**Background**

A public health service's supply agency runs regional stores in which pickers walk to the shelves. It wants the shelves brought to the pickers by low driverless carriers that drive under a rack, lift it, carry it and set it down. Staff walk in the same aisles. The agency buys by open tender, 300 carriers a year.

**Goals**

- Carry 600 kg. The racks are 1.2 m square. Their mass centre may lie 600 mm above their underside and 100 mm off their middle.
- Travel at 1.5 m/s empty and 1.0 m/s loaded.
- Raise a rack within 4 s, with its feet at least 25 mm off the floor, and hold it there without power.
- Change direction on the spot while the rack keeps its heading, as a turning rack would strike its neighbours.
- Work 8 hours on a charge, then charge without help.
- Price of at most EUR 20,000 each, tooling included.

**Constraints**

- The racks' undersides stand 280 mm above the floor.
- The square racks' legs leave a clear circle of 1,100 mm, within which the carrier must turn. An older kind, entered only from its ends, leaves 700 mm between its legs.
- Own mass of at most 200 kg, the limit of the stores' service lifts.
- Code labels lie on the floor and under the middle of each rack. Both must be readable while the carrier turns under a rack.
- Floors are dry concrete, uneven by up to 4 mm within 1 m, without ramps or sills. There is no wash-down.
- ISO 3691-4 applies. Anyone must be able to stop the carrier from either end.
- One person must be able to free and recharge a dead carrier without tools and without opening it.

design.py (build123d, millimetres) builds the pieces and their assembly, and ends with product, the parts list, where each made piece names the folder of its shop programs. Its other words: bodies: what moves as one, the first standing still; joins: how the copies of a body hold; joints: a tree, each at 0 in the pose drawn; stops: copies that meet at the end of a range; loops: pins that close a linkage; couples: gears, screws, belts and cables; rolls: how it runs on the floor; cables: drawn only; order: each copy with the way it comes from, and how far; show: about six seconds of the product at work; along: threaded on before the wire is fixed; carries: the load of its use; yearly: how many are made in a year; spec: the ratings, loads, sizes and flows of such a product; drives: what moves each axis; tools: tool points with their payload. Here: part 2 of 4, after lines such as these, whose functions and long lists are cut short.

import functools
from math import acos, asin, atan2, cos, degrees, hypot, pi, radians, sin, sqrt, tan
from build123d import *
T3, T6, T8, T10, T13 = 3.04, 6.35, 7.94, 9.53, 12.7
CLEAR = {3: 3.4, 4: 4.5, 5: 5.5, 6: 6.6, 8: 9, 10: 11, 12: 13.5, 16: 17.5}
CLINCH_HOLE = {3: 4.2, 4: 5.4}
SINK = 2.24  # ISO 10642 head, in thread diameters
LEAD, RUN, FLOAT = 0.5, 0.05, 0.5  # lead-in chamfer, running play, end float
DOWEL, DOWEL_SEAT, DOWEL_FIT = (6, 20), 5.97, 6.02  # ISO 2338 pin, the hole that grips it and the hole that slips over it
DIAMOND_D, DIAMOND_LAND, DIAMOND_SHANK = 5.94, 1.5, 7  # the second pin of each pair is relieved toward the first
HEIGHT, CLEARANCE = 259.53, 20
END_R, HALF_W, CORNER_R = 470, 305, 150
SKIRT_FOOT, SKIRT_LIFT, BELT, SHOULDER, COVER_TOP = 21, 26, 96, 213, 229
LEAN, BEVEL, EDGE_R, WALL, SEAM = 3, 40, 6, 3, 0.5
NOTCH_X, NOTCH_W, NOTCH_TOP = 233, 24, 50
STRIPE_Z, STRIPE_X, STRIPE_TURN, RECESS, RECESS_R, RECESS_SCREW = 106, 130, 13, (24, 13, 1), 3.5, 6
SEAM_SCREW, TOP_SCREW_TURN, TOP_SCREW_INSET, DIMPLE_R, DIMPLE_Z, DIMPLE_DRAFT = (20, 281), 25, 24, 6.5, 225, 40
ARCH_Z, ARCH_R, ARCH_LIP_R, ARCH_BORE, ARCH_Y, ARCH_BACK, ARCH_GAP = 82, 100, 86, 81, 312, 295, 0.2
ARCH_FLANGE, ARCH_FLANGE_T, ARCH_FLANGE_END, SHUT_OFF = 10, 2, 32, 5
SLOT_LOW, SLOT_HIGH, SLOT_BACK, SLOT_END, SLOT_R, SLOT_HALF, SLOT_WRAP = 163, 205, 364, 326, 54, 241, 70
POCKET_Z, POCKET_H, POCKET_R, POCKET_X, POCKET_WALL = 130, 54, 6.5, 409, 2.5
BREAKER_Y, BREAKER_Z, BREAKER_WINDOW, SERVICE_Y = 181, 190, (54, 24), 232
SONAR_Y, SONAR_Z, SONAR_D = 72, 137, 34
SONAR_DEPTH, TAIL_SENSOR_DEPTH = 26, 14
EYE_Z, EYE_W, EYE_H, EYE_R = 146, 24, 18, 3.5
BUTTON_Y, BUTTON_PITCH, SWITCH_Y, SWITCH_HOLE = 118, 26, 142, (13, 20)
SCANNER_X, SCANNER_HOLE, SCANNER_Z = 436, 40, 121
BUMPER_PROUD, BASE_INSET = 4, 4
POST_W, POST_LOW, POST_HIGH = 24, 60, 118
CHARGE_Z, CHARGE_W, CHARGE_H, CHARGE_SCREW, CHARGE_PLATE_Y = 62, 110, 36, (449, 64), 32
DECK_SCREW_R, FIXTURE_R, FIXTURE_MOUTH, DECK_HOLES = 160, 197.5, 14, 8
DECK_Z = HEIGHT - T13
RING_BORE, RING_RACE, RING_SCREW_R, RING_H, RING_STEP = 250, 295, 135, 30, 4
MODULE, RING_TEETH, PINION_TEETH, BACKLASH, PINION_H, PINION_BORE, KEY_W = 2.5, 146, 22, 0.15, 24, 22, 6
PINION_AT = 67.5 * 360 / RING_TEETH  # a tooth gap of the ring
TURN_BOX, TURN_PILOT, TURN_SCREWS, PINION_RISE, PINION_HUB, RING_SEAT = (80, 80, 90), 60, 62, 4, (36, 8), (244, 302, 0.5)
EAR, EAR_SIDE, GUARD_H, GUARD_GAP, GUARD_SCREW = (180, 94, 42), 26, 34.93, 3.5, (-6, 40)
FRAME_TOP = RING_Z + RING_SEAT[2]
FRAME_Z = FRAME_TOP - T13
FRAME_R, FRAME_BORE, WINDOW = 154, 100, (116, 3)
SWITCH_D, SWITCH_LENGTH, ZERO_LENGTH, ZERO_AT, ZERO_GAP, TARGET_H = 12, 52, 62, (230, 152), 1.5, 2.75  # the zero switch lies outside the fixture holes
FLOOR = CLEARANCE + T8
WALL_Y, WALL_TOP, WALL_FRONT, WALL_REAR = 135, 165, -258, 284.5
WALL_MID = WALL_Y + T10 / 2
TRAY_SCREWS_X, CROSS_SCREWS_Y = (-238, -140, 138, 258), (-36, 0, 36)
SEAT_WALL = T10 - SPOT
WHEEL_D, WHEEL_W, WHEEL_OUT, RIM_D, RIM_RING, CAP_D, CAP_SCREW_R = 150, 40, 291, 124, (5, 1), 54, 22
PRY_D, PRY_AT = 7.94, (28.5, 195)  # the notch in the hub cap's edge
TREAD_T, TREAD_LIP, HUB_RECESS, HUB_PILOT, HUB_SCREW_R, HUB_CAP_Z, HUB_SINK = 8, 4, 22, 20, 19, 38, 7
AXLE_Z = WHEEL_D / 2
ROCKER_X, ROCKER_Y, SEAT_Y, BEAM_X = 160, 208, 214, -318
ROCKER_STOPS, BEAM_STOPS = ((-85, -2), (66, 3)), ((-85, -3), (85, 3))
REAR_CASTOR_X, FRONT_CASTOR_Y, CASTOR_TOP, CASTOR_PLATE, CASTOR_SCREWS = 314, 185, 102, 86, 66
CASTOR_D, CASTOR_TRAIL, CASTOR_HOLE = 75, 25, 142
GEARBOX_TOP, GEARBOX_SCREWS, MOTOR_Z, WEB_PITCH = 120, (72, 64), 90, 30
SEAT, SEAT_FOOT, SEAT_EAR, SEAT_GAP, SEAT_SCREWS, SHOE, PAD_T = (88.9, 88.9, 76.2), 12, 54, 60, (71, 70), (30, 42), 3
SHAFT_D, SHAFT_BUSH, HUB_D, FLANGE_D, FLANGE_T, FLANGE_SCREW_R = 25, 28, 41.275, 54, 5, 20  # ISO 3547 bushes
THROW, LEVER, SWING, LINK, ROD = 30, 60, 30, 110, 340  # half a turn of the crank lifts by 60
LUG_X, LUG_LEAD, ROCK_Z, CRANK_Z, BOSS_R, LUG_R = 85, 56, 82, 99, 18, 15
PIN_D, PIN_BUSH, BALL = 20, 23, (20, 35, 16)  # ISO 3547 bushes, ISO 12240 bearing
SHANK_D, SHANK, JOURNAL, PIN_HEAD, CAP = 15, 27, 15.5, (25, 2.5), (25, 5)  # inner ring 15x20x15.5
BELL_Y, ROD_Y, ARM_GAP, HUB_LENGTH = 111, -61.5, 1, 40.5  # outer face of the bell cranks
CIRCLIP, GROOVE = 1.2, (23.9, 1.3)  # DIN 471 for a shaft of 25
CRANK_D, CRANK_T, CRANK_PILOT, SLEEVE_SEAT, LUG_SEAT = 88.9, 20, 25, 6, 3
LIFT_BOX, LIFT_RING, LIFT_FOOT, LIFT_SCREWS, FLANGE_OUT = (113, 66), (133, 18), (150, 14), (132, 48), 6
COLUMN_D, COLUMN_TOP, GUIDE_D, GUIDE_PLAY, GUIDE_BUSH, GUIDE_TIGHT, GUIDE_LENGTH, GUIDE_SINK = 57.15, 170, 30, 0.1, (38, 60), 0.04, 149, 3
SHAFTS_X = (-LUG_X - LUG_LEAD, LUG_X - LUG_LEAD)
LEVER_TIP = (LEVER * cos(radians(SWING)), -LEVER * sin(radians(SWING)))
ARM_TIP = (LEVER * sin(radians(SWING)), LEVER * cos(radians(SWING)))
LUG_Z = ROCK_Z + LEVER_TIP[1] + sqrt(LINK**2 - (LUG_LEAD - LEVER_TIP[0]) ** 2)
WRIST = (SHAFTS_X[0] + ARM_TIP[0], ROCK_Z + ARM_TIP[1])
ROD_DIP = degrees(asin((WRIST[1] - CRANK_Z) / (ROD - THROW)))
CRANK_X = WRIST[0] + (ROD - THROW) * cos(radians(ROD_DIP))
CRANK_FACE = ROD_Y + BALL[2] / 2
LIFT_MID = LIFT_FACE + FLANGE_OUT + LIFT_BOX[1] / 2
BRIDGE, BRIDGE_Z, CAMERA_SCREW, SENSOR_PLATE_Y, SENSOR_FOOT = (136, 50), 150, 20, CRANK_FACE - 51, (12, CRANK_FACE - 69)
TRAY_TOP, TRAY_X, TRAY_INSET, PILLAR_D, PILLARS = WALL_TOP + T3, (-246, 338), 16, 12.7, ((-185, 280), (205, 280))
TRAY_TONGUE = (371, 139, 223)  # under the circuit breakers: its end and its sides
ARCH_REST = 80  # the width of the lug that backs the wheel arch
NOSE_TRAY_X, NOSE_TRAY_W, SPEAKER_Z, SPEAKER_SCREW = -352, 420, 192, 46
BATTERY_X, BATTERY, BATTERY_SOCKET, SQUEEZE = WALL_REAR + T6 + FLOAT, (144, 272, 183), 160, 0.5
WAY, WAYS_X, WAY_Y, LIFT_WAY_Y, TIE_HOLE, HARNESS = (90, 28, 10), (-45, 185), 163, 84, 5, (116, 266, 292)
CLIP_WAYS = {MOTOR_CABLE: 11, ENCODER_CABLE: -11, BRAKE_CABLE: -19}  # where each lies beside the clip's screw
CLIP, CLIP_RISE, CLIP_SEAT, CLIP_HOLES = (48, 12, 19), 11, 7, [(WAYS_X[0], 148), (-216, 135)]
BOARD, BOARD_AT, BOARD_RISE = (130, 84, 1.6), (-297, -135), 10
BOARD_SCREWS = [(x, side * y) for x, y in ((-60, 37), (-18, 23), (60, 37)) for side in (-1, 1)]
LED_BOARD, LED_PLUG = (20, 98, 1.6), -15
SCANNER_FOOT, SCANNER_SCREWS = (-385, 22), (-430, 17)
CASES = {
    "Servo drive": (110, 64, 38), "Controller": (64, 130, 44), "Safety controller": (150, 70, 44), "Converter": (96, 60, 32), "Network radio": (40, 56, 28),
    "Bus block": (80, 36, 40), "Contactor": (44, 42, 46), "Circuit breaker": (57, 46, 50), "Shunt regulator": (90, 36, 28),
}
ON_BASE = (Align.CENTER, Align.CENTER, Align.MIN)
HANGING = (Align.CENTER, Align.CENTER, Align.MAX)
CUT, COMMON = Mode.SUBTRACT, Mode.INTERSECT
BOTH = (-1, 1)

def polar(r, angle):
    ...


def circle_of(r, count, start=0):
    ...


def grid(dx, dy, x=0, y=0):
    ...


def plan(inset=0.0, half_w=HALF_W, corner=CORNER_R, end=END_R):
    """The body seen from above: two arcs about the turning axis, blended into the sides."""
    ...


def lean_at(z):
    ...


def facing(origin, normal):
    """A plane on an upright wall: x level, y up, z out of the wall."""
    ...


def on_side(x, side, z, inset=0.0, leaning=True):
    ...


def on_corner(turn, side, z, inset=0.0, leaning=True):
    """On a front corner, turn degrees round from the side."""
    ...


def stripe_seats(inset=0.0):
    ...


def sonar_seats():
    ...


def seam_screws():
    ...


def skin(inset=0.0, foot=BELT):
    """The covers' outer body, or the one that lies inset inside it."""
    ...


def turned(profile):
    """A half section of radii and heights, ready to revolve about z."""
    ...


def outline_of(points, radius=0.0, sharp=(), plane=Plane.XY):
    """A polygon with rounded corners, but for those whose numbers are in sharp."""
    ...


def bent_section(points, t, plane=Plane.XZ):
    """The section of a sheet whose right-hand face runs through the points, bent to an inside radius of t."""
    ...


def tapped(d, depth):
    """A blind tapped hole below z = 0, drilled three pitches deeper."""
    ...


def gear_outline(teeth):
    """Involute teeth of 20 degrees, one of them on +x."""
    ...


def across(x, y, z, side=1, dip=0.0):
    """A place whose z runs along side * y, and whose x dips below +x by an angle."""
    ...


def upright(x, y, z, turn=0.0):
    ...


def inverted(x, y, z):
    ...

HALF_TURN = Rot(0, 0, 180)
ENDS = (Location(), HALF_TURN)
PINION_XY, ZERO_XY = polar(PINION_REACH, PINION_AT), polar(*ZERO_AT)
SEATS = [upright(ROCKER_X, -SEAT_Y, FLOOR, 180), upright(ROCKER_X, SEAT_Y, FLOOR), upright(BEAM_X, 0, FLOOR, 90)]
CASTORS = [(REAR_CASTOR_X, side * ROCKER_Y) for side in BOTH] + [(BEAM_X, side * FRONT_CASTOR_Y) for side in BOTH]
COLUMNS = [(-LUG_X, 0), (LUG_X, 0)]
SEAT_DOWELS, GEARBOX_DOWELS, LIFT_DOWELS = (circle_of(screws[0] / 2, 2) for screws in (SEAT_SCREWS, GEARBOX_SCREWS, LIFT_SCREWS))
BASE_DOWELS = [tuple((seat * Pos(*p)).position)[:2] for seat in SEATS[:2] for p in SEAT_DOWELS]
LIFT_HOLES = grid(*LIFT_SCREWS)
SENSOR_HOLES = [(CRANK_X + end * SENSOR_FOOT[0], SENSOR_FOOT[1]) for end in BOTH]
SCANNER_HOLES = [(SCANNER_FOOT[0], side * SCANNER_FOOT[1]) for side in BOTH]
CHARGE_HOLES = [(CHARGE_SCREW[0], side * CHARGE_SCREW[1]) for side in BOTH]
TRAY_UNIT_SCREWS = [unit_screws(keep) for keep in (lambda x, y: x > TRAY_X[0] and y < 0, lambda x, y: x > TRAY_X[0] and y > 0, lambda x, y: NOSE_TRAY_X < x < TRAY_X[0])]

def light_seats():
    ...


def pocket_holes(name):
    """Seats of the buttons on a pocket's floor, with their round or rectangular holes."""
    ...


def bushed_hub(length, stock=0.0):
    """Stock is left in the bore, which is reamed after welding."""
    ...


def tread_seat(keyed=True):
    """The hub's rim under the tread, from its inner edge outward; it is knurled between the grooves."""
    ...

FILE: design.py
def make_tread():
    r = WHEEL_D / 2
    with BuildPart() as tread:
        revolve(turned([(r - 2.5, 0), (r - 0.4, 2.5), (r, WHEEL_W / 2), (r - 0.4, WHEEL_W - 2.5), (r - 2.5, WHEEL_W), (RIM_D / 2, WHEEL_W), *tread_seat()[::-1]]), Axis.Z)
    return tread.part


HUB_CAP_T = 4


def make_hub_cap():
    with BuildPart() as cap:
        Cylinder(CAP_D / 2, HUB_CAP_T, align=ON_BASE)
        chamfer(cap.edges().sort_by(Axis.Z)[-1], LEAD)
        with Locations((0, 0, HUB_CAP_T)), PolarLocations(CAP_SCREW_R, 2, 90):
            CounterSinkHole(CLEAR[3] / 2, SINK * 3 / 2, counter_sink_angle=90)
        with Locations(polar(*PRY_AT)):
            Cylinder(PRY_D / 2, HUB_CAP_T, align=ON_BASE, mode=CUT)
    return cap.part


# ---------------------------------------------------------------- lift


def lever_outline(length, root_r, tip_r, waist=None):
    """Two bosses on the x axis, joined by their tangents or by a narrower shank."""
    slant = asin((root_r - tip_r) / length)
    with BuildSketch() as lever:
        Circle(root_r)
        with Locations((length, 0)):
            Circle(tip_r)
        if waist:
            Rectangle(length, waist, align=(Align.MIN, Align.CENTER))
            fillet([v for v in lever.vertices() if abs(abs(v.Y) - waist / 2) < 0.01], 20)
        else:
            a, b = (root_r * sin(slant), root_r * cos(slant)), (length + tip_r * sin(slant), tip_r * cos(slant))
            Polygon((a[0], -a[1]), (b[0], -b[1]), b, a, align=None)
    return lever.sketch


BALL_SEAT, ROD_HOLES = BALL[1] - 0.025, [(55, 0), (ROD - 65, 0)]  # an M7 fit for the PTFE-lined ISO 12240 bearing


def bar(length, waist, far_r=BOSS_R, far_bore=PIN_BUSH):
    with BuildPart() as link:
        extrude(lever_outline(length, BOSS_R, far_r, waist), T13)
        for x, d in ((0, PIN_BUSH), (length, far_bore)):
            with Locations((x, 0, T13)):
                CounterSinkHole(d / 2, d / 2 + LEAD, counter_sink_angle=90)
    return link.part


def make_lift_link():
    return bar(LINK, 18)


def make_tie_rod():
    return bar(2 * LUG_X, 14)


def make_connecting_rod():
    with BuildPart() as rod:
        add(bar(ROD, 26, 28, BALL_SEAT))
        with Locations(*ROD_HOLES):  # to screw it down for boring
            Hole(CLEAR[8] / 2)
    return rod.part


def crank_plate(bores, thickness):
    """An arm for each bore, a quarter turn apart."""
    angles = [90 * k for k in range(len(bores))]
    with BuildPart() as plate:
        with BuildSketch() as outline:
            for angle in angles:
                add(lever_outline(LEVER, HUB_D / 2 + 10, BOSS_R), rotation=angle)
            if len(angles) > 1:
                fillet(outline.vertices().sort_by_distance((*polar(LEVER / 2, 45), 0))[0], 10)
            Circle(HUB_D / 2 + 0.15, mode=CUT)
        extrude(amount=thickness)
        for angle, bore in zip(angles, bores):
            with Locations((*polar(LEVER, angle), thickness)):
                CounterSinkHole(bore / 2, bore / 2 + LEAD, counter_sink_angle=90) if len(angles) > 1 else Hole(bore / 2)
    return plate.part


def make_bell_crank():
    return crank_plate((SHANK_D, SHANK_D), T13)


# The wrist pin's holes step down from the left, 20, 20 and 15, so that they are drilled and reamed in line through the welded tube's three plates.
def make_left_front_bell_crank():
    return crank_plate((SHANK_D, PIN_D), T13)


def make_drive_arm():
    return crank_plate((PIN_D,), T10)


def make_inner_drive_arm():
    return crank_plate((SHANK_D,), T10)


def make_bell_crank_hub():
    return bushed_hub(HUB_LENGTH)


TUBE_LENGTH, TUBE_BORE, TUBE_SEAT = 2 * (WALL_Y - FLOAT), 22.225, HUB_LENGTH + 6


def torque_tube(stock=0.0):
    """Stock is left in the bush seats, which are reamed after welding."""
    outer, inner, deep = HUB_D / 2, SHAFT_BUSH / 2, TUBE_SEAT
    end = [(TUBE_BORE / 2, deep + 1.7), (inner - stock, deep), (inner - stock, LEAD + stock), (inner + LEAD, 0), (outer - LEAD, 0), (outer, LEAD)]
    with BuildPart() as tube:
        revolve(turned(end + [(r, TUBE_LENGTH - z) for r, z in end[::-1]]), Axis.Z)
    return tube.part


def make_torque_tube():
    return torque_tube()


def headed_pin(head_d, head, shank, edge=0.0):
    """Its shoulder is z = 0; the shank stops short of the cap, so that the screw squeezes what lies between."""
    r, outer = (SHANK_D - 0.03) / 2, head_d / 2
    shoulder = [(outer, -edge), (outer - edge, 0)] if edge else [(outer, 0)]
    with BuildPart() as pin:
        revolve(turned([(0, -head), (outer - LEAD, -head), (outer, LEAD - head), *shoulder, (r, 0), (r, shank - LEAD), (r - LEAD, shank), (0, shank)]), Axis.Z)
        with Locations((0, 0, shank)):
            add(tapped(8, 16), mode=CUT)
    return pin.part


def make_pivot_pin():
    return headed_pin(*PIN_HEAD, SHANK)


BELL_BACK, ARM_REACH = BELL_Y - T13, (T13 + T10) / 2 + ARM_GAP
ARMS_Y = [ROD_Y + k * ARM_REACH for k in BOTH]
WRIST_SEAT = ARMS_Y[1] - T10 / 2
WRIST_LENGTH, WRIST_SHANK = WRIST_SEAT + BELL_Y + JOURNAL, T10 - 1


def make_wrist_pin():
    """A pivot pin that is clamped to the inner drive arm. Its long head runs through the connecting rod, the other arm, the bell crank and the tie rod, which a second cap keeps on."""
    with BuildPart() as pin:
        add(headed_pin(PIN_D - RUN, WRIST_LENGTH, WRIST_SHANK, LEAD))
        with Locations(inverted(0, 0, -WRIST_LENGTH)):
            add(tapped(8, 18), mode=CUT)
    return pin.part


def make_pin_cap():
    with BuildPart() as cap:
        Cylinder(CAP[0] / 2, CAP[1], align=ON_BASE)
        chamfer(cap.edges().sort_by(Axis.Z)[-1], LEAD)
        with Locations((0, 0, CAP[1])):
            CounterSinkHole(CLEAR[8] / 2, SINK * 8 / 2, counter_sink_angle=90)
    return cap.part


CRANK_HOLES, CRANK_SINK, SLEEVE_HEAD = circle_of(THROW, 6)[1:], 9, 5


def make_crank():
    """Its outer face is z = 0, its pin on +x."""
    with BuildPart() as crank:
        Cylinder(CRANK_D / 2, CRANK_T, align=HANGING)
        Cylinder(CRANK_PILOT / 2, CRANK_T, align=HANGING, mode=CUT)
        chamfer(crank.edges().filter_by(GeomType.CIRCLE), LEAD)
        with Locations(*CRANK_HOLES):
            CounterBoreHole(CLEAR[8] / 2, 14 / 2, CRANK_SINK)
        with Locations((THROW, 0)):
            CounterBoreHole(12 / 2, BALL[0] / 2, SLEEVE_SEAT + 1)
    return crank.part


def sleeve_pin(d, screw_d, seat, length):
    """A headed sleeve that one screw draws into a counterbore, whose mouth is z = 0."""
    r, bore, top = d / 2, (screw_d + 0.5) / 2, length + SLEEVE_HEAD
    with BuildPart() as pin:
        revolve(turned([(bore, -seat), (r - LEAD, -seat), (r, LEAD - seat), (r, length), (12, length), (12, top - LEAD), (12 - LEAD, top), (bore, top)]), Axis.Z)
    return pin.part


def make_crank_pin():
    """Clamps the spherical bearing."""
    return sleeve_pin(BALL[0] - 0.02, 12, SLEEVE_SEAT, BALL[2])


def make_lug_pin():
    """Is drawn tight onto the floor of the lug's counterbore; the link swings on it."""
    return sleeve_pin(PIN_D - RUN, 10, LUG_SEAT, JOURNAL)


COLUMN_H, COLUMN_BORE = COLUMN_TOP - FLOOR, 31.75


def guide_column(stock=0.0):
    """Stock is left in the bush seat, which is bored after welding."""
    outer, seat, bore, step = COLUMN_D / 2, GUIDE_BUSH[0] / 2, COLUMN_BORE / 2, COLUMN_H - GUIDE_BUSH[1]
    mouth = [(seat + LEAD, COLUMN_H), (seat - stock, COLUMN_H - LEAD - stock), (seat - stock, step)]
    with BuildPart() as column:
        revolve(turned([(bore, 0), (outer - LEAD, 0), (outer, LEAD), (outer, COLUMN_H - LEAD), (outer - LEAD, COLUMN_H), *mouth, (bore, step)]), Axis.Z)
    return column.part


def make_guide_column():
    return guide_column()


def guide_rod(stock=0.0):
    """Hangs from its top face, z = 0; stock is left for grinding."""
    r = (GUIDE_D - GUIDE_PLAY) / 2 + stock
    with BuildPart() as rod:
        revolve(turned([(0, -GUIDE_LENGTH), (r - 1 - stock, -GUIDE_LENGTH), (r, 2 * (1 + stock) - GUIDE_LENGTH), (r, -LEAD - stock), (r - LEAD - stock, 0), (0, 0)]), Axis.Z)
        add(tapped(16, 24), mode=CUT)
    return rod.part


def make_guide_rod():
    return guide_rod()


RING_HOLES = circle_of(RING_SCREW_R, DECK_HOLES, 22.5)
RING_DOWEL = (-RING_SCREW_R, 0)  # one pin beside the pinion holds the gears' centre distance
GUIDE_SEAT = GUIDE_D - GUIDE_PLAY + 0.03
TURN_HOLES = grid(TURN_SCREWS, TURN_SCREWS, *PINION_XY)
FRAME_HOLES = circle_of(LUG_X, 4, 45)  # to screw the plate down for milling
GUARD_HOLES = [(PINION_XY[0] + GUARD_SCREW[0], PINION_XY[1] + side * GUARD_SCREW[1]) for side in BOTH]


def pinion_ear(wider=0):
    with BuildSketch() as ear:
        with Locations((PINION_XY[0] - EAR[2] + EAR[0] / 2, PINION_XY[1] + wider / 2)):
            RectangleRounded(EAR[0], EAR[1] + wider, 12)
    return ear.sketch


def make_lift_plate():
    with BuildPart() as plate:
        with BuildSketch() as outline:
            Circle(FRAME_R)
            add(pinion_ear(EAR_SIDE))
            fillet([v for v in outline.vertices() if abs(hypot(v.X, v.Y) - FRAME_R) < 0.01], 8)
            Circle(FRAME_BORE / 2, mode=CUT)
            for places, d in (([PINION_XY], TURN_PILOT), ([ZERO_XY], SWITCH_D + 0.5), (RING_HOLES, 8), ([RING_DOWEL], DOWEL_SEAT), (GUARD_HOLES, 5), (FRAME_HOLES, CLEAR[8]), (COLUMNS, CLEAR[16])):
                with Locations(*places):
                    Circle(d / 2, mode=CUT)
        extrude(amount=T13)
        with Locations(*COLUMNS):  # the guide rods' seats, bored after welding
            Cylinder(GUIDE_SEAT / 2, GUIDE_SINK, align=ON_BASE, mode=CUT)
        with BuildSketch(Plane.XY.offset(T13)):  # the ring's seat, faced after welding
            Circle(RING_SEAT[1] / 2)
            Circle(RING_SEAT[0] / 2, mode=CUT)
        extrude(amount=-RING_SEAT[2], mode=CUT)
        with Locations(*[(x, y, T13) for x, y in TURN_HOLES]):
            CounterSinkHole(CLEAR[6] / 2, SINK * 6 / 2, counter_sink_angle=90)
    return plate.part


def make_camera_window():
    """Shuts the well over the shelf camera."""
    with BuildPart() as window:
        Cylinder(WINDOW[0] / 2, WINDOW[1], align=ON_BASE)
    return window.part


def make_pinion_guard():
    """Shuts the nip between pinion and ring, which the raised deck lays open."""
    with BuildPart() as guard:
        with BuildSketch() as outline:
            add(pinion_ear())
            Circle(MODULE * (RING_TEETH + 2) / 2 + GUARD_GAP, mode=CUT)
            with Locations(PINION_XY):
                Circle(MODULE * (PINION_TEETH + 2) / 2 + GUARD_GAP, mode=CUT)
            fillet(outline.vertices().sort_by_distance((0, 0, 0))[:4], 1.5)
        extrude(amount=GUARD_H)
        with Locations(*[(x, y, GUARD_H) for x, y in GUARD_HOLES]):
            CounterSinkHole(CLEAR[5] / 2, SINK * 5 / 2, counter_sink_angle=90)
    return guard.part


def make_lift_lug():
    """Its outer face is z = 0."""
    with BuildPart() as lug:
        with BuildSketch():
            Circle(LUG_R)
            Rectangle(2 * LUG_R, FRAME_Z - LUG_Z, align=(Align.CENTER, Align.MIN))
        extrude(amount=-T13)
        CounterBoreHole(10 / 2, PIN_D / 2, LUG_SEAT)
    return lug.part


def pinion_blank(stock=0.0):
    """The teeth start at z = 0; the hub hangs below, and the cap sinks into the top. Stock is left in the bore for grinding."""
    bore, hub, tip, recess = PINION_BORE / 2 - stock, PINION_HUB[0] / 2, MODULE * (PINION_TEETH + 2) / 2, CAP[0] / 2 + 2
    with BuildPart() as blank:
        revolve(turned([(bore, -PINION_HUB[1]), (hub, -PINION_HUB[1]), (hub, 0), (tip, 0), (tip, PINION_H), (recess, PINION_H), (recess, PINION_H - CAP[1]), (bore, PINION_H - CAP[1])]), Axis.Z)
    return blank.part


def make_pinion():
    with BuildPart() as pinion:
        extrude(gear_outline(PINION_TEETH), PINION_H, dir=(0, 0, 1))
        Cylinder(PINION_HUB[0] / 2, PINION_HUB[1], align=HANGING)
        with Locations((0, 0, PINION_H)):
            CounterBoreHole(PINION_BORE / 2, CAP[0] / 2 + 2, CAP[1])
        Box(PINION_BORE / 2 + 2.8, KEY_W, 3 * PINION_H, align=(Align.MIN, Align.CENTER, Align.CENTER), mode=CUT)  # DIN 6885 keyway
    return pinion.part


# ---------------------------------------------------------------- trays and brackets


def make_camera_bridge():
    """Welded between the guide columns, which it braces against the deck's torque."""
    with BuildPart() as bridge:
        with BuildSketch():
            Rectangle(*BRIDGE)
            for places, d in ((COLUMNS, COLUMN_D + 0.3), (circle_of(CAMERA_SCREW, 4), CLEAR[3])):
                with Locations(*places):
                    Circle(d / 2, mode=CUT)
        extrude(amount=T10)
    return bridge.part


SENSOR_SEATS = [across(CRANK_X + end * THROW * cos(radians(ROD_DIP)), SENSOR_PLATE_Y, CRANK_Z - end * THROW * sin(radians(ROD_DIP))) for end in BOTH]


def make_switch_bracket():
    """Holds a proximity switch before each dead centre of the crank."""
    with BuildPart() as bracket:
        extrude(bent_section([(SENSOR_FOOT[1] - 9, FLOOR), (SENSOR_PLATE_Y, FLOOR), (SENSOR_PLATE_Y, CRANK_Z + 20)], T3, Plane.YZ.offset(CRANK_X)), THROW + 16, both=True)
        with Locations(*SENSOR_SEATS):
            Cylinder(SWITCH_D / 2 + 0.25, 4 * T3, mode=CUT)
        with Locations(*[(x, y, FLOOR) for x, y in SENSOR_HOLES]):
            Cylinder(CLEAR[5] / 2, 4 * T3, mode=CUT)
    return bracket.part


def make_scanner_bracket():
    foot, under = SCANNER_FOOT[0], SCANNER_Z - T3
    with BuildPart() as bracket:
        extrude(bent_section([(-SCANNER_X - 16, under), (foot - 20, under), (foot - 20, FLOOR), (foot + 9, FLOOR)], T3), SCANNER_FOOT[1] + 10, both=True)
        with Locations(*[(x, y, FLOOR) for x, y in SCANNER_HOLES]):
            Cylinder(CLEAR[5] / 2, 4 * T3, mode=CUT)
        with Locations(*[(SCANNER_SCREWS[0], side * SCANNER_SCREWS[1], under) for side in BOTH]):
            Cylinder(CLEAR[4] / 2, 4 * T3, mode=CUT)
    return bracket.part


CLAMP_Z = FLOOR + BATTERY[2] + PAD_T - SQUEEZE


def make_battery_pad():
    with BuildPart() as pad:
        with BuildSketch():
            RectangleRounded(BATTERY[0] - 24, 60, 3)
        extrude(amount=PAD_T)
    return pad.part


def make_battery_clamp():
    with BuildPart() as clamp:
        extrude(bent_section([(WALL_REAR - 14, WALL_TOP), (BATTERY_X, WALL_TOP), (BATTERY_X, CLAMP_Z), (BATTERY_X + BATTERY[0], CLAMP_Z), (BATTERY_X + BATTERY[0], CLAMP_Z - 24)], T3), 48, both=True)
        with Locations(*[(WALL_REAR - T10 / 2, y, WALL_TOP) for y in CROSS_SCREWS_Y]):
            Cylinder(CLEAR[5] / 2, 4 * T3, mode=CUT)
    return clamp.part


def way_outline(grow):
    """A cable way through a tray, from the inside of its grommet."""
    with BuildSketch() as way:
        RectangleRounded(WAY[0] + 2 * grow, WAY[1] + 2 * grow, WAY[2] + grow)
    return way.sketch


def side_tray(side):
    with BuildPart() as tray:
        with BuildSketch():
            end, near, far = TRAY_TONGUE
            tail = [(end, near), (end, far), (TRAY_X[1], far)] if side > 0 else [(TRAY_X[1], near)]
            inner = [(TRAY_X[0], WALL_Y - 1), (WALL_REAR, WALL_Y - 1), (WALL_REAR, near), *tail, (TRAY_X[1], HALF_W), (TRAY_X[0], HALF_W)]
            add(outline_of([(x, side * y) for x, y in inner][::side], 2))
            add(plan(TRAY_INSET), mode=COMMON)
            with Locations((0, side * (ARCH_BACK - FLOAT - ARCH_FLANGE))):
                RectangleRounded(ARCH_REST, 2 * ARCH_FLANGE, 2)
            with Locations(*[(x, side * WAY_Y) for x in WAYS_X]):
                add(way_outline(1), mode=CUT)
            with Locations(*[(x, side * (WAY_Y + 2)) for x in (-180, -125, 30, 70, 110, 260)]), GridLocations(0, 24, 1, 2):
                Circle(TIE_HOLE / 2, mode=CUT)
            with Locations(*[(x, side * WALL_MID) for x in TRAY_SCREWS_X], *[(x, side * y) for x, y in PILLARS], *[(end * SEAM_SCREW[0], side * SEAM_SCREW[1]) for end in BOTH]):
                Circle(CLEAR[5] / 2, mode=CUT)
            with Locations(*TRAY_UNIT_SCREWS[side > 0]):
                Circle(CLINCH_HOLE[4] / 2, mode=CUT)
        extrude(amount=T3)
    return tray.part


def make_left_tray():
    return side_tray(-1)


def make_right_tray():
    return side_tray(1)


HARNESS_SCREWS = [(x, side * WALL_MID) for side in BOTH for x in TRAY_SCREWS_X[2:]]


def make_harness_tray():
    """Carries the cables across the lift bay, and covers the crank."""
    front, rear, width = HARNESS
    with BuildPart() as tray:
        with BuildSketch():
            with Locations(((front + rear) / 2, 0)):
                RectangleRounded(rear - front, width, 6)
                with Locations((-52, 0), (52, 0)), GridLocations(26, 55, 2, 5):
                    Circle(TIE_HOLE / 2, mode=CUT)
            with Locations((CRANK_X, LIFT_WAY_Y)):
                add(way_outline(1), rotation=90, mode=CUT)
            with Locations(*HARNESS_SCREWS):
                Circle(CLEAR[5] / 2, mode=CUT)
        extrude(amount=T3)
    return tray.part


BOARD_PLACE = upright(*BOARD_AT, WALL_TOP + BOARD_RISE, 90)
BOARD_HOLES = [tuple((BOARD_PLACE * Pos(*p)).position)[:2] for p in BOARD_SCREWS]
SPEAKER_SEATS = [facing((NOSE_TRAY_X, side * SPEAKER_SCREW, SPEAKER_Z), (-1, 0, 0)) for side in BOTH]


def make_nose_tray():
    """Carries controller, radio and I/O board; its turned-up tongue holds the speaker behind the grille."""
    with BuildPart() as tray:
        extrude(bent_section([(NOSE_TRAY_X, SPEAKER_Z + 22), (NOSE_TRAY_X, WALL_TOP), (WALL_FRONT + T10, WALL_TOP)], T3), SPEAKER_SCREW + 9, both=True)
        with BuildSketch(Plane.XY.offset(WALL_TOP)):
            with Locations(((NOSE_TRAY_X + 4 + WALL_FRONT + T10 + 1) / 2, 0)):
                RectangleRounded(WALL_FRONT + T10 + 1 - NOSE_TRAY_X - 4, NOSE_TRAY_W, 8)
            with Locations((NOSE_TRAY_X, 0)):
                Rectangle(22, 2 * SPEAKER_SCREW + 28, mode=CUT)  # bend reliefs
        extrude(amount=T3)
        with BuildSketch(Plane.XY.offset(WALL_TOP)):
            for places, d in (([(WALL_FRONT + T10 / 2, y) for y in CROSS_SCREWS_Y], CLEAR[5]), (BOARD_HOLES, CLINCH_HOLE[3]), ([(WALL_FRONT - 4, y) for y in (-60, 62, 162, 196)], TIE_HOLE), (TRAY_UNIT_SCREWS[2], CLINCH_HOLE[4])):
                with Locations(*places):
                    Circle(d / 2)
        extrude(amount=T3, mode=CUT)
        with Locations(*SPEAKER_SEATS):
            Cylinder(CLEAR[4] / 2, 4 * T3, mode=CUT)
        with BuildSketch(facing((NOSE_TRAY_X, 0, SPEAKER_Z), (-1, 0, 0))):
            SlotOverall(70, 22)
        extrude(amount=-T3, mode=CUT)
    return tray.part


def pillar(length):
    with BuildPart() as post:
        Cylinder(PILLAR_D / 2, length, align=ON_BASE)
        chamfer(post.edges().filter_by(GeomType.CIRCLE), LEAD)
        with Locations((0, 0, length), inverted(0, 0, 0)):
            add(tapped(5, 12), mode=CUT)
    return post.part


def make_tray_pillar():
    return pillar(WALL_TOP - FLOOR)


def make_seam_pillar():
    return pillar(DIMPLE_Z - WALL - TRAY_TOP)


def make_corner_pillar():
    return pillar(DIMPLE_Z - WALL - FLOOR)


def make_io_board():
    with BuildPart() as board:
        with BuildSketch():
            Rectangle(*BOARD[:2])
            with Locations(*BOARD_SCREWS):
                Circle(3.2 / 2, mode=CUT)
        extrude(amount=BOARD[2])
    return board.part


def make_led_board():
    with BuildPart() as board:
        Box(*LED_BOARD, align=ON_BASE)
    return board.part


# ---------------------------------------------------------------- bought parts

KEY_SIZE = {3: 2.5, 4: 3, 5: 4, 6: 5, 8: 6, 10: 8, 12: 10, 16: 14}


def screw(d, length, head, top, key):
    """A shank below z = 0 with a head profile, and a hexagon socket in its top."""
    with BuildPart() as bolt:
        revolve(turned([(0, -length), (d / 2 - 0.35, -length), (d / 2, 0.35 - length), *head, (0, top)]), Axis.Z)
        with BuildSketch(Plane.XY.offset(top)):
            RegularPolygon(key / 2, 6, major_radius=False)
        extrude(amount=-0.4 * d, mode=CUT)
    return bolt.part


@functools.cache
def cap_screw(d, length):
    r = {3: 5.5, 4: 7, 5: 8.5, 6: 10, 8: 13, 10: 16, 12: 18, 16: 24}[d] / 2  # ISO 4762
    return screw(d, length, [(d / 2, 0), (r, 0), (r, 0.9 * d), (r - 0.1 * d, d)], d, KEY_SIZE[d])


@functools.cache
def sunk_screw(d, length):
    return screw(d, length, [(d / 2, (1 - SINK) * d / 2), (SINK * d / 2, 0)], 0, {3: 2, 5: 3, 6: 4, 8: 5}[d])  # ISO 10642


@functools.cache
def button_screw(d, length):
    return screw(d, length, [(d / 2, 0), (0.95 * d, 0), (0.95 * d, 0.08 * d), (0.8 * d, 0.3 * d), (0.4 * d, 0.55 * d)], 0.55 * d, KEY_SIZE[d - 1])  # ISO 7380


def make_circlip():
    """DIN 471; it is drawn of even width, without its eyes"""
    with BuildPart() as clip:
        with BuildSketch():
            Circle(GROOVE[0] / 2 + 3)
            Circle(GROOVE[0] / 2, mode=CUT)
            Rectangle(SHAFT_D, 3, align=(Align.MIN, Align.CENTER), mode=CUT)
        extrude(amount=CIRCLIP)
    return clip.part


@functools.cache
def sleeve(bore, outside, length):
    with BuildPart() as ring:
        Cylinder(outside / 2, length, align=ON_BASE)
        if bore:
            Cylinder(bore / 2, length, align=ON_BASE, mode=CUT)
    return ring.part


def make_diamond_pin():
    """Its round shank stands on z = 0."""
    slope = tan(radians(30))
    waist = (DIAMOND_LAND + slope * sqrt(DIAMOND_D**2 - DIAMOND_LAND**2)) / 2
    with BuildPart() as pin:
        Cylinder(DOWEL[0] / 2, DIAMOND_SHANK, align=ON_BASE)
        with BuildSketch():
            Circle(DIAMOND_D / 2)
            Polygon((waist, 0), (0, waist / slope), (-waist, 0), (0, -waist / slope), mode=COMMON)
        extrude(amount=DOWEL[1])
    return pin.part


@functools.cache
def nut(d, flats, height):
    with BuildPart() as body:
        with BuildSketch():
            RegularPolygon(flats / 2, 6, major_radius=False)
            Circle(d / 2, mode=CUT)
        extrude(amount=height)
    return body.part


@functools.cache
def clinch_nut(d):
    r, shank = {4: 7.9}[d] / 2, CLINCH_HOLE[d] / 2
    with BuildPart() as body:
        revolve(turned([(d / 2, -0.9), (shank, -0.9), (shank, 0), (r, 0), (r, 2), (d / 2, 2)]), Axis.Z)
    return body.part


# All four servos have the standard face of an 80 frame
SERVO_FRAME, SERVO_PILOT, SERVO_SHAFT, SERVO_KEY, FACE_HOLES = 80, 70, 19, 6, circle_of(45, 4, 45)
FACE_T, SHAFT_OUT, PILOT_DEPTH = 8, 30, 4


def motor_section(frame, corner):
    with BuildSketch() as section:
        Rectangle(frame, frame)
        chamfer(section.vertices(), corner)
    return section.sketch


def servo(stack, cap, plugs, plug):
    """Flange on z = 0, then the wound stack, then the cap over brake and encoder; the plugs stand on +y."""
    with BuildPart() as motor:
        extrude(motor_section(SERVO_FRAME, 10), stack)
        extrude(motor_section(SERVO_FRAME - 6, 10), stack + cap)
        with Locations(*[(x, y, FACE_T) for x, y in FACE_HOLES]):
            Cylinder(7.5, stack + cap, align=ON_BASE, mode=CUT)
            Cylinder(CLEAR[6] / 2, FACE_T, align=HANGING, mode=CUT)
        Cylinder((SERVO_PILOT - 0.04) / 2, PILOT_DEPTH - 1, align=HANGING)
        Cylinder(SERVO_SHAFT / 2 + 0.1, 2 * stack, mode=CUT)
        with Locations((0, 0, stack / 2)):
            Cylinder(SERVO_FRAME / 4 + 0.5, stack - 39.6, mode=CUT)
        with Locations(*plugs):
            Box(*plug, align=(Align.CENTER, Align.MIN, Align.CENTER))
    return motor.part


def keyed(low, high, play=0.0):
    """A servo's shaft end with its DIN 6885 key on +x, drawn as one with it"""
    with BuildPart() as end:
        with Locations((0, 0, low)):
            Cylinder(SERVO_SHAFT / 2 + play, high - low, align=ON_BASE)
            Box(SERVO_SHAFT / 2 + 2 + 10 * play, SERVO_KEY + 2 * play, -PILOT_DEPTH - low, align=(Align.MIN, Align.CENTER, Align.MIN))
    return end.part


def servo_shaft(stack):
    with BuildPart() as rotor:
        add(keyed(-SHAFT_OUT, stack - 1))
        with Locations((0, 0, stack / 2)):
            Cylinder(SERVO_FRAME / 4, stack - 40)  # magnets
    return rotor.part


def reducer_input(length):
    """The reducer's hollow first shaft, below the servo's face."""
    with BuildPart() as hub:
        with Locations((0, 0, -PILOT_DEPTH)):
            Cylinder(SERVO_SHAFT / 2 + 4, length - PILOT_DEPTH, align=HANGING)
        with Locations((0, 0, -14)):
            Cylinder(SERVO_SHAFT / 2 + 10, 10)  # its bearing
        add(keyed(-SHAFT_OUT - 1, 0, 0.02), mode=CUT)
    return hub.part


def servo_seat(length):
    """What a reducer leaves free for the servo's pilot, its screws and the first shaft."""
    with BuildPart() as room:
        Cylinder(SERVO_PILOT / 2, PILOT_DEPTH, align=HANGING)
        Cylinder(SERVO_SHAFT / 2 + 4.1, length + 0.5, align=HANGING)
        with Locations((0, 0, -14)):
            Cylinder(SERVO_SHAFT / 2 + 10.1, 10.2)
        with Locations(*FACE_HOLES):
            Cylinder(6 / 2, 12, align=HANGING)
    return room.part


# Each servo's face in its reducer, the length of its stack and of the reducer's first shaft
WHEEL_SERVO, WHEEL_STACK, WHEEL_INPUT = facing((-72, 0, MOTOR_Z - AXLE_Z), (-1, 0, 0)).location, 128, 43.8
LIFT_SERVO, LIFT_STACK, LIFT_INPUT = facing((0, LIFT_BOX[1] / 2, 0), (0, 1, 0)).location, 92, 45.8
DECK_SERVO, DECK_INPUT = facing((0, -52, -42), (0, -1, 0)).location * HALF_TURN, 36.8

# The foot of each plug on its servo, and the plugs' size
WHEEL_PLUGS, WHEEL_PLUG, LIFT_PLUGS, LIFT_PLUG = [(k * 19, 37, 142) for k in (-1, 0, 1)], (16, 20, 26), [(0, 40, 30), (0, 40, 70)], (20, 16, 22)


def make_wheel_servo():
    return servo(WHEEL_STACK, 38, WHEEL_PLUGS, WHEEL_PLUG)


def make_lift_servo():
    return servo(LIFT_STACK, 34, LIFT_PLUGS, LIFT_PLUG)


def make_deck_servo():
    return make_lift_servo()


def make_wheel_reducer():
    """Hypoid gearbox."""
    top = GEARBOX_TOP - AXLE_Z
    with BuildPart() as unit:
        with Locations((0, 0, top)):
            Box(90, 80, 84, align=HANGING)
        fillet(unit.edges().filter_by(Axis.Y).group_by(Axis.Z)[0], 18)
        with Locations(WHEEL_SERVO):
            Cylinder(29, 40, align=HANGING)
        extrude(WHEEL_SERVO * motor_section(SERVO_FRAME, 6), -14)
        add(WHEEL_SERVO * servo_seat(WHEEL_INPUT), mode=CUT)
        Cylinder(28.1, 80, rotation=(90, 0, 0), mode=CUT)
        with Locations(*[(x, y, top) for x, y in grid(*GEARBOX_SCREWS)]):
            Cylinder(4, 14, align=HANGING, mode=CUT)
        with Locations(*[(x, y, top) for x, y in GEARBOX_DOWELS]):
            Cylinder(DOWEL_FIT / 2, 12, align=HANGING, mode=CUT)
    return unit.part


WHEEL_FLANGE = WHEEL_OUT - WHEEL_W + HUB_RECESS


def make_wheel_flange():
    """The reducer's output."""
    with BuildPart() as flange:
        Cylinder(28, WHEEL_FLANGE - ROCKER_Y + 39, align=HANGING)
        Cylinder((HUB_PILOT - 0.03) / 2, 8, align=ON_BASE)
        with PolarLocations(HUB_SCREW_R, 6):
            Cylinder(3, 15, align=HANGING, mode=CUT)
    return flange.part


def make_castor_plate():
    with BuildPart() as plate:
        with BuildSketch():
            RectangleRounded(CASTOR_PLATE, CASTOR_PLATE, 10)
            with Locations(*grid(CASTOR_SCREWS, CASTOR_SCREWS)):
                Circle(CLEAR[8] / 2, mode=CUT)
        extrude(amount=-5)
        Cylinder(33, 14, align=HANGING)
        Cylinder(10, 22, align=HANGING)
    return plate.part


def make_castor_fork():
    axle = CASTOR_D / 2 - CASTOR_TOP
    with BuildPart() as fork:
        with Locations((0, 0, -14)):
            Cylinder(31, 10, align=HANGING)
        extrude(outline_of([(-26, -23), (CASTOR_TRAIL - 12, axle - 14), (CASTOR_TRAIL + 16, axle - 14), (26, -23)], 8, sharp=(0, 3), plane=Plane.XZ), 6, both=True)
        Cylinder(10.05, 22.1, align=HANGING, mode=CUT)
        with Locations((CASTOR_TRAIL, 0, axle)):
            Cylinder(6.05, 20, rotation=(90, 0, 0), mode=CUT)
    return fork.part


def make_castor_wheels():
    r = CASTOR_D / 2
    half = [(0, 25), (12, 25), (14, 22), (r - 10, 22), (r - 8, 25), (r - 2, 25), (r, 23), (r, 9), (r - 2, 7), (12, 7), (10, 6.1), (6, 6.1)]
    with BuildPart() as wheels:
        revolve(turned(half + [(a, -z) for a, z in half[::-1]]), Axis.Z)
    return wheels.part


def make_lift_reducer():
    """Foot-mounted two-stage cycloidal gearbox along y, with its own output bearings."""
    foot, (d, length) = FLOOR + T13 - CRANK_Z, LIFT_BOX
    with BuildPart() as unit:
        with Locations((0, 0, foot)):
            Box(LIFT_FOOT[0], length, LIFT_FOOT[1], align=ON_BASE)
            Box(90, length - 6, 30, align=ON_BASE)
            with Locations(*LIFT_HOLES):
                Cylinder(CLEAR[10] / 2, LIFT_FOOT[1], align=ON_BASE, mode=CUT)
            with Locations(*LIFT_DOWELS):
                Cylinder(DOWEL_FIT / 2, 12, align=ON_BASE, mode=CUT)
        Cylinder(LIFT_RING[0] / 2, LIFT_RING[1], rotation=(90, 0, 0))
        with Locations(LIFT_SERVO * Pos(0, 0, -length)):
            Cylinder(d / 2, length, align=ON_BASE)
            Cylinder(47.1, 20, align=ON_BASE, mode=CUT)
        add(LIFT_SERVO * servo_seat(LIFT_INPUT), mode=CUT)
    return unit.part


def make_lift_flange():
    with BuildPart() as flange:
        Cylinder(47, FLANGE_OUT + 20, align=HANGING)
        Cylinder((CRANK_PILOT - 0.03) / 2, 8, align=ON_BASE)
        with Locations(*CRANK_HOLES):
            Cylinder(4, 18, align=HANGING, mode=CUT)
    return flange.part


def make_deck_reducer():
    """Right-angle gearbox of size 80 with tapered roller bearings."""
    with BuildPart() as unit:
        Box(*TURN_BOX, align=HANGING)
        fillet(unit.edges().filter_by(Axis.Z), 4)
        Cylinder((TURN_PILOT - 0.04) / 2, 6, align=ON_BASE)
        extrude(DECK_SERVO * motor_section(SERVO_FRAME, 6), -18)
        add(DECK_SERVO * servo_seat(DECK_INPUT), mode=CUT)
        Cylinder(15.1, 2 * (TURN_BOX[2] - 9), mode=CUT)
        with Locations(*grid(TURN_SCREWS, TURN_SCREWS)):
            Cylinder(3, 15, align=HANGING, mode=CUT)
    return unit.part


OUTPUT_END = PINION_H - CAP[1] - 1


def make_deck_output_shaft():
    """The pinion's teeth start at z = 0; its DIN 6885 key is drawn as one with it."""
    with BuildPart() as shaft:
        with Locations((0, 0, -PINION_HUB[1])):
            Cylinder(15, TURN_BOX[2] - 2, align=HANGING)
            Cylinder((PINION_BORE - 0.02) / 2, PINION_HUB[1] + OUTPUT_END, align=ON_BASE)
        with Locations((0, 0, OUTPUT_END)):
            Box(PINION_BORE / 2 + 2.5, KEY_W - 0.02, 25, align=(Align.MIN, Align.CENTER, Align.MAX))
            Cylinder(4, 19, align=HANGING, mode=CUT)
    return shaft.part


RING_SINK = 14


def make_slewing_inner_ring():
    bore, race = RING_BORE / 2, RING_RACE / 2 - 0.1
    with BuildPart() as ring:
        revolve(turned([(bore, 0), (race, 0), (race, 13), (race + 3, 17), (race, 21), (race, RING_H), (bore + 1.5, RING_H), (bore, RING_H - 1.5)]), Axis.Z)
        with Locations(*[(x, y, RING_H) for x, y in RING_HOLES]):
            CounterBoreHole(CLEAR[8] / 2, 14 / 2, RING_SINK)
        with Locations(RING_DOWEL):
            Cylinder(DOWEL_FIT / 2, DOWEL[1] / 2 + 2, align=ON_BASE, mode=CUT)
    return ring.part


def make_slewing_gear_ring():
    race, top = RING_RACE / 2, RING_H + RING_STEP
    with BuildPart() as ring:
        extrude(Plane.XY.offset(RING_STEP) * gear_outline(RING_TEETH), RING_H - RING_STEP, dir=(0, 0, 1))
        with Locations((0, 0, RING_H)):
            Cylinder(DECK_SCREW_R + 15, RING_STEP, align=ON_BASE)
        revolve(turned([(0, 0), (race, 0), (race, 13), (race + 3, 17), (race, 21), (race, top), (0, top)]), Axis.Z, mode=CUT)
        with Locations((0, 0, top)), PolarLocations(DECK_SCREW_R, DECK_HOLES):
            Cylinder(4, 18, align=HANGING, mode=CUT)
    return ring.part


def ball_joint(outer):
    """A ring of the GE20C spherical bearing, about its middle."""
    with BuildPart() as ring:
        if outer:
            Cylinder(BALL[1] / 2, 12)
            Sphere(14.52, mode=CUT)
        else:
            Sphere(14.5)
            Box(40, 40, BALL[2], mode=COMMON)
            Cylinder(BALL[0] / 2, BALL[2], mode=CUT)
    return ring.part


def make_proximity_switch(length=SWITCH_LENGTH):
    """M12 barrel; its sensing face is z = 0."""
    with BuildPart() as switch:
        Cylinder(SWITCH_D / 2, length, align=HANGING)
    return switch.part


def make_zero_switch():
    """Its longer barrel reaches from the lift plate to the target under the deck."""
    return make_proximity_switch(ZERO_LENGTH)


def make_code_camera():
    with BuildPart() as camera:
        Box(50, 28, 24, align=ON_BASE)
        fillet(camera.edges().filter_by(Axis.Z), 4)
        Cylinder(12, 34, align=ON_BASE)
        with Locations((0, 0, 34)):
            Cylinder(8, 1.5, align=HANGING, mode=CUT)
        with Locations((-CAMERA_SCREW, 0), (CAMERA_SCREW, 0)):
            Cylinder(1.5, 8, align=ON_BASE, mode=CUT)
    return camera.part


def make_laser_scanner():
    body, head = SLOT_LOW - WALL - 1 - SCANNER_Z, SLOT_HIGH - 2 - SCANNER_Z
    with BuildPart() as scanner:
        with Locations((6, 0)):
            Box(48, 50, body, align=ON_BASE)
        fillet(scanner.edges().filter_by(Axis.Z), 5)
        revolve(turned([(0, body), (18, body), (18, body + 5), (13, head - 1.5), (11.5, head), (0, head)]), Axis.Z)
        with Locations(*[(SCANNER_X + SCANNER_SCREWS[0], side * SCANNER_SCREWS[1]) for side in BOTH]):
            Cylinder(2, 10, align=ON_BASE, mode=CUT)
    return scanner.part


def make_depth_camera():
    with BuildPart() as camera:
        with Locations((-SCANNER_X - 20, 0, EYE_Z)):
            Box(20, 44, 26, align=(Align.MAX, Align.CENTER, Align.CENTER))
        add(skin(WALL), mode=COMMON)
        with BuildSketch(Plane.YZ.offset(-SCANNER_X - 20)):
            with Locations((0, EYE_Z)):
                RectangleRounded(EYE_W - 1, EYE_H - 1, EYE_R)
        extrude(amount=-8.6)
    return camera.part


def sonar(depth):
    with BuildPart() as sensor:
        revolve(turned([(0, -depth), (11, -depth), (11, 0), (SONAR_D / 2, 0), (SONAR_D / 2, 1), (SONAR_D / 2 - 1, 2), (SONAR_D / 2 - 2, 2), (SONAR_D / 2 - 2.5, 1.4), (SONAR_D / 2 - 3, 2), (0, 2)]), Axis.Z)
    return sensor.part


def make_ultrasonic_sensor():
    return sonar(SONAR_DEPTH)


def make_tail_sensor():
    return sonar(TAIL_SENSOR_DEPTH)


def make_stop_button():
    with BuildPart() as button:
        revolve(turned([(0, -40), (10, -40), (10, -16), (11, -16), (11, 0), (15, 0), (15, 8), (12, 10), (12, 18), (18, 20), (18, 29), (20, 30), (20, 38), (17, 42), (13, 43.2), (12, 42.2), (10.5, 42.6), (9, 44), (0, 44.5)]), Axis.Z)
        with Locations((0, 0, 20)), PolarLocations(19, 18):
            Cylinder(1.8, 9, align=ON_BASE, mode=CUT)
    return button.part


def make_push_button():
    with BuildPart() as button:
        revolve(turned([(0, -30), (8, -30), (8, 0), (10.5, 0), (10.5, 3), (9.5, 4), (8, 4), (8, 3), (7.5, 3), (7.5, 4.5), (0, 5)]), Axis.Z)
    return button.part


def make_rescue_socket():
    """A panel socket under a screw cap: two poles for the brake release, two for a hand charger."""
    with BuildPart() as inlet:
        revolve(turned([(0, -20), (8, -20), (8, 0), (10.5, 0), (10.5, 2), (9, 2), (9, 9), (8, 10), (0, 10)]), Axis.Z)
    return inlet.part


def make_power_switch():
    w, h = SWITCH_HOLE
    with BuildPart() as switch:
        Box(w + 2, h + 2, 2, align=ON_BASE)
        extrude(outline_of([(-8, 1), (8, 1), (8, 6), (0, 3.5), (-8, 3)], plane=Plane.YZ), w / 2 - 2, both=True)
        Box(w - 0.2, h - 0.2, 18, align=HANGING)
        extrude(outline_of([(-h / 2 - 0.4, -POCKET_WALL), (1 - h / 2, -10), (h / 2 - 1, -10), (h / 2 + 0.4, -POCKET_WALL)], plane=Plane.YZ), 3, both=True)  # snap barbs
    return switch.part


def make_bumper():
    """A pressure-sensitive safety edge round the end of the base plate."""
    with BuildPart() as edge:
        extrude(plan(0, HALF_W + 0.5, CORNER_R, END_R + BUMPER_PROUD), SKIRT_LIFT - CLEARANCE - SEAM)
        extrude(plan(BASE_INSET), T8, mode=CUT)
        split(bisect_by=Plane.YZ.offset(-NOTCH_X - NOTCH_W / 2), keep=Keep.BOTTOM)
    return edge.part


def make_battery():
    length, width, height = BATTERY
    with BuildPart() as pack:
        Box(length, width, height, align=(Align.MIN, Align.CENTER, Align.MIN))
        fillet(pack.edges().filter_by(Axis.Y), 3)
        with Locations((length / 2, -92, height), (length / 2, 92, height)):
            Box(90, 34, 18, align=HANGING, mode=CUT)
            Box(90, 10, 6, align=HANGING)  # handles
        with Locations((0, 92, BATTERY_SOCKET), (0, -92, BATTERY_SOCKET)):
            Box(12, 50, 20, align=(Align.MAX, Align.CENTER, Align.CENTER))  # power and charging sockets
    return pack.part


def make_charging_contacts():
    inner, low = CHARGE_SCREW[0] - 7, CHARGE_Z - CHARGE_H / 2 - FLOOR
    with BuildPart() as block:
        with Locations((inner, 0)):
            Box(16, 2 * CHARGE_SCREW[1] + 14, 6, align=(Align.MIN, Align.CENTER, Align.MIN))
            Box(16, CHARGE_W, low + CHARGE_H, align=(Align.MIN, Align.CENTER, Align.MIN))
        with Locations((inner, 0, low)):
            Box(23, CHARGE_W, CHARGE_H, align=(Align.MIN, Align.CENTER, Align.MIN))
        with Locations(*[(inner, side * CHARGE_PLATE_Y, low + 5) for side in BOTH]):
            Box(25, 36, CHARGE_H - 10, align=(Align.MIN, Align.CENTER, Align.MIN))  # copper plates
        with Locations(*[(inner, 0, low + z) for z in (5, CHARGE_H - 15)]):
            Box(24, 7, 10, align=(Align.MIN, Align.CENTER, Align.MIN))  # pilot contacts, which meet the dock last and leave it first
        with Locations(*[(inner, side * 9, low) for side in BOTH]):
            Box(27, 3, CHARGE_H, align=(Align.MIN, Align.CENTER, Align.MIN))  # ribs between pilots and plates
        with Locations(*CHARGE_HOLES):
            Cylinder(CLEAR[5] / 2, 20, mode=CUT)
    return block.part


def make_speaker():
    with BuildPart() as speaker:
        with BuildSketch():
            RectangleRounded(2 * SPEAKER_SCREW + 14, 34, 5)
            with Locations((-SPEAKER_SCREW, 0), (SPEAKER_SCREW, 0)):
                Circle(2, mode=CUT)
        extrude(amount=9)
        with BuildSketch():
            SlotOverall(70, 28)
        extrude(amount=26)
        with BuildSketch():
            SlotOverall(64, 22)
        extrude(amount=4, taper=45, mode=CUT)
    return speaker.part


def make_grommet():
    """Lies in a tray whose underside is z = 0."""
    with BuildPart() as grommet:
        extrude(way_outline(1), T3)
        for z in (-1, T3):
            extrude(Plane.XY.offset(z) * way_outline(2.5), 1)
        extrude(way_outline(0), 2 * T3, both=True, mode=CUT)
    return grommet.part


def make_cable_clip():
    """A clamp for three cables, which run along y; its screw is on the z axis."""
    with BuildPart() as clip:
        Box(*CLIP, align=ON_BASE)
        fillet(clip.edges().filter_by(Axis.Y).group_by(Axis.Z)[-1], 3)
        for d, x in CLIP_WAYS.items():
            with Locations((x, 0, CLIP_RISE)):
                Cylinder(d / 2 + 0.1, CLIP[1], rotation=(90, 0, 0), mode=CUT)
        with Locations((0, 0, CLIP[2])):
            CounterBoreHole(CLEAR[5] / 2, 9.5 / 2, CLIP[2] - CLIP_SEAT)
    return clip.part


SOCKET_Z, SOCKET_ROW, SOCKET_OUT = 13, 17, 6
# The sockets of each unit, in rows from the lowest
SOCKETS = {
    "Servo drive": [("encoder", "motor", "speed", "safety", "CAN in", "CAN out", "supply")],
    "Controller": [("CAN", "supply", "speaker", "depth camera"), ("floor camera", "shelf camera", "Ethernet", "scanner")],
    "Safety controller": [
        ("rear bumper", "left tail", "right tail", "dock", "coil", "mirror", "lift down", "drive 2", "drive 4", "drive 3", "drive 1", "left speed", "supply"),
        ("tail stop", "rescue", "release", "CAN in", "right brake", "right speed", "shunt heat", "nose stop", "scanner", "front bumper", "reset", "left brake", "CAN out"),
    ],
    "Converter": [("plus", "minus", "safety", "board", "switch")],
    "Network radio": [("Ethernet", "supply")],
    "Bus block": [("drive 4", "drive 2", "drive 1", "drive 3"), ("shunt", "converter", "minus", "plus")],
    "Contactor": [("out", "coil", "mirror", "in")],
    "Circuit breaker": [("logic out", "charge out", "main out"), ("spare", "charge in", "main in")],
    "Shunt regulator": [("bus", "heat")],
}


def socket_feet(name):
    length, width, _ = CASES[name]
    return {port: ((k + 0.5) * length / len(row) - length / 2, -width / 2, SOCKET_Z + level * SOCKET_ROW) for level, row in enumerate(SOCKETS[name]) for k, port in enumerate(row)}


@functools.cache
def tray_unit(name):
    """A bought case on a two-hole foot, with its sockets toward -y."""
    length, width, height = CASES[name]
    with BuildPart() as unit:
        Box(length + 24, min(width, 50), 3, align=ON_BASE)
        Box(length, width, height, align=ON_BASE)
        with Locations(*[(end * (length / 2 + 6), 0) for end in BOTH]):
            Cylinder(CLEAR[4] / 2, 10, mode=CUT)
        with Locations(*socket_feet(name).values()):
            Box(min(0.75 * length / len(SOCKETS[name][0]), 20), 2 * SOCKET_OUT, 14)
        if width >= 60:
            with Locations((0, 0, height)), GridLocations(0, 10, 1, width // 10 - 1):
                Box(length, 5, 6, align=HANGING, mode=CUT)  # cooling fins
        if name == "Network radio":
            with Locations((-15, -18, height), (15, 18, height)):
                Cylinder(5, 24, align=ON_BASE)  # antennas
        if name == "Bus block":
            with Locations((0, width / 2, height / 2)), GridLocations(length / 5.5, 0, 5, 1):
                Box(9, 14, 29)  # fuses, which pull out to the side
        if name == "Circuit breaker":
            with Locations((0, width / 2, BREAKER_Z - TRAY_TOP)), GridLocations(length / 3, 0, 3, 1):
                Box(12, 12, 18)  # rockers
    return unit.part


# ---------------------------------------------------------------- places; pairs are listed left (-y) first


def each(places, *offsets):
    return [place * offset for place in places for offset in offsets]


def at(points, z=0.0):
    return [Pos(x, y, z) for x, y in points]


def flat_at(x, y, z, thickness, dip=0.0):
    """A plate that stands along the vehicle, centred on y."""
    return across(x, y + thickness / 2, z, -1, dip)


def athwart(x, z=0.0):
    """A plate that stands across the vehicle, from x rearward."""
    return Plane((x, 0, z), x_dir=(0, 1, 0), z_dir=(1, 0, 0)).location


FLIP = Rot(180, 0, 0)
PIVOTS = each(SEATS, across(0, 0, AXLE_Z - FLOOR))
ROCKER_PINS = each(PIVOTS, Pos(0, 0, SEAT[1] / 2))
ARMS = [*[Pos(ROCKER_X, side * ROCKER_Y, AXLE_Z) for side in BOTH], upright(BEAM_X, 0, AXLE_Z, 90)]
STOPPED = [(arm, *stop) for arm, stops in zip(ARMS, (ROCKER_STOPS, ROCKER_STOPS, BEAM_STOPS)) for stop in stops]
SHOES = [arm * Rot(0, -angle, 0) * Pos(reach, 0, FLOOR + PAD_T - AXLE_Z) for arm, reach, angle in STOPPED]
WHEELS = [across(0, side * (WHEEL_OUT - WHEEL_W), AXLE_Z, side) for side in BOTH]
WHEEL_REDUCERS, LIFT_REDUCER, DECK_REDUCER = [Pos(0, side * ROCKER_Y, AXLE_Z) for side in BOTH], Pos(CRANK_X, LIFT_MID, CRANK_Z), Pos(*PINION_XY, FRAME_Z)
SERVOS = [*[box * WHEEL_SERVO * Rot(0, 0, -90 * side) for box, side in zip(WHEEL_REDUCERS, BOTH)], LIFT_REDUCER * LIFT_SERVO, DECK_REDUCER * DECK_SERVO]  # the wheel servos' plugs look inboard
DOWELS = at(BASE_DOWELS, CLEARANCE) + each(WHEEL_REDUCERS, *[inverted(x, y, GEARBOX_TOP + T10 - AXLE_Z) for x, y in GEARBOX_DOWELS]) + each([Pos(CRANK_X, LIFT_MID)], *at(LIFT_DOWELS, FLOOR + T13 - DOWEL[1] / 2))
CASTOR_TOPS = at(CASTORS, CASTOR_TOP)
SHAFT_PLACES = [across(x, side * (WALL_Y + SEAT_WALL), ROCK_Z, side) for x in SHAFTS_X for side in BOTH]
LINK_Y, TIE_Y = BELL_BACK - JOURNAL / 2, BELL_Y + JOURNAL / 2
LINK_DIP = -degrees(acos((LUG_LEAD - LEVER_TIP[0]) / LINK))
CORNERS = [(x, side) for x in SHAFTS_X for side in BOTH]
BELL_CRANKS = [across(x, side * BELL_BACK, ROCK_Z, side, SWING - 90 * (side > 0)) for x, side in CORNERS]
WRIST_PLACE = across(WRIST[0], WRIST_SEAT, WRIST[1])
# Every pivot pin points outward, and its screw is tightened from outside.
LEVER_PINS = [across(x + LEVER_TIP[0], side * (BELL_BACK - JOURNAL), ROCK_Z + LEVER_TIP[1], side) for x, side in CORNERS]
TIE_PINS = [across(x + ARM_TIP[0], side * BELL_BACK, ROCK_Z + ARM_TIP[1], side) for x, side in CORNERS]
LUGS = [facing((x + LUG_LEAD, side * (BELL_BACK - JOURNAL), LUG_Z), (0, side, 0)).location for x, side in CORNERS]
JOURNALS = LEVER_PINS + each(TIE_PINS, Pos(0, 0, T13)) + LUGS
CRANK_PLACE = across(CRANK_X, CRANK_FACE, CRANK_Z, -1, ROD_DIP)
CRANK_PIN_PLACE = CRANK_PLACE * Pos(THROW, 0)
PINION_PLACE = upright(*PINION_XY, FRAME_TOP + PINION_RISE, PINION_AT - 180)
CAPS = [*each(LEVER_PINS + TIE_PINS, Pos(0, 0, T13 + JOURNAL)), PINION_PLACE * Pos(0, 0, PINION_H - CAP[1]), WRIST_PLACE * Pos(0, 0, T10)]
CAMERAS = [inverted(0, 0, BRIDGE_Z), upright(0, 0, BRIDGE_Z + T10, 90)]
SWITCHES = [*each(SENSOR_SEATS, Pos(0, 0, 17)), Pos(*ZERO_XY, DECK_Z - TARGET_H - ZERO_GAP)]
SWITCH_NUTS = [*each(SENSOR_SEATS, Pos(), Pos(0, 0, -T3) * FLIP), Pos(*ZERO_XY, FRAME_TOP), inverted(*ZERO_XY, FRAME_Z)]
POSTS = each(ENDS, *[seat.location for side in BOTH for seat in (on_side(-STRIPE_X, side, BELT, T3), on_corner(STRIPE_TURN, side, BELT, T3 + POST_W**2 / 8 / CORNER_R))])
POST_HOLE = Location((0, STRIPE_Z - BELT - T3 * sin(radians(LEAN)), -lean_at(STRIPE_Z - T3 * sin(radians(LEAN)))), (-LEAN, 0, 0))
RECESSES = each(ENDS, *[seat.location for seat in stripe_seats(RECESS[2])])
SEAM_XY = [(end * x, y) for end in (1, -1) for x, y in seam_screws()]
SONARS = [seat.location for seat in sonar_seats()]
TAIL_SENSORS = each([HALF_TURN], *SONARS[::-1])
STOPS = [end * pocket_holes(name)[0][0].location for end, name in zip(ENDS, ("stop", "tail"))]
RESET, START, POWER_SWITCH = [seat.location for seat, _ in pocket_holes("control")]
RESCUE, RELEASE, _ = [HALF_TURN * seat.location for seat, _ in pocket_holes("service")]
BUTTONS = [RESET, START, RELEASE]
BEHIND_POCKET = Pos(0, 0, -POCKET_WALL) * FLIP
LIGHTS = [seat.location for seat in light_seats()]
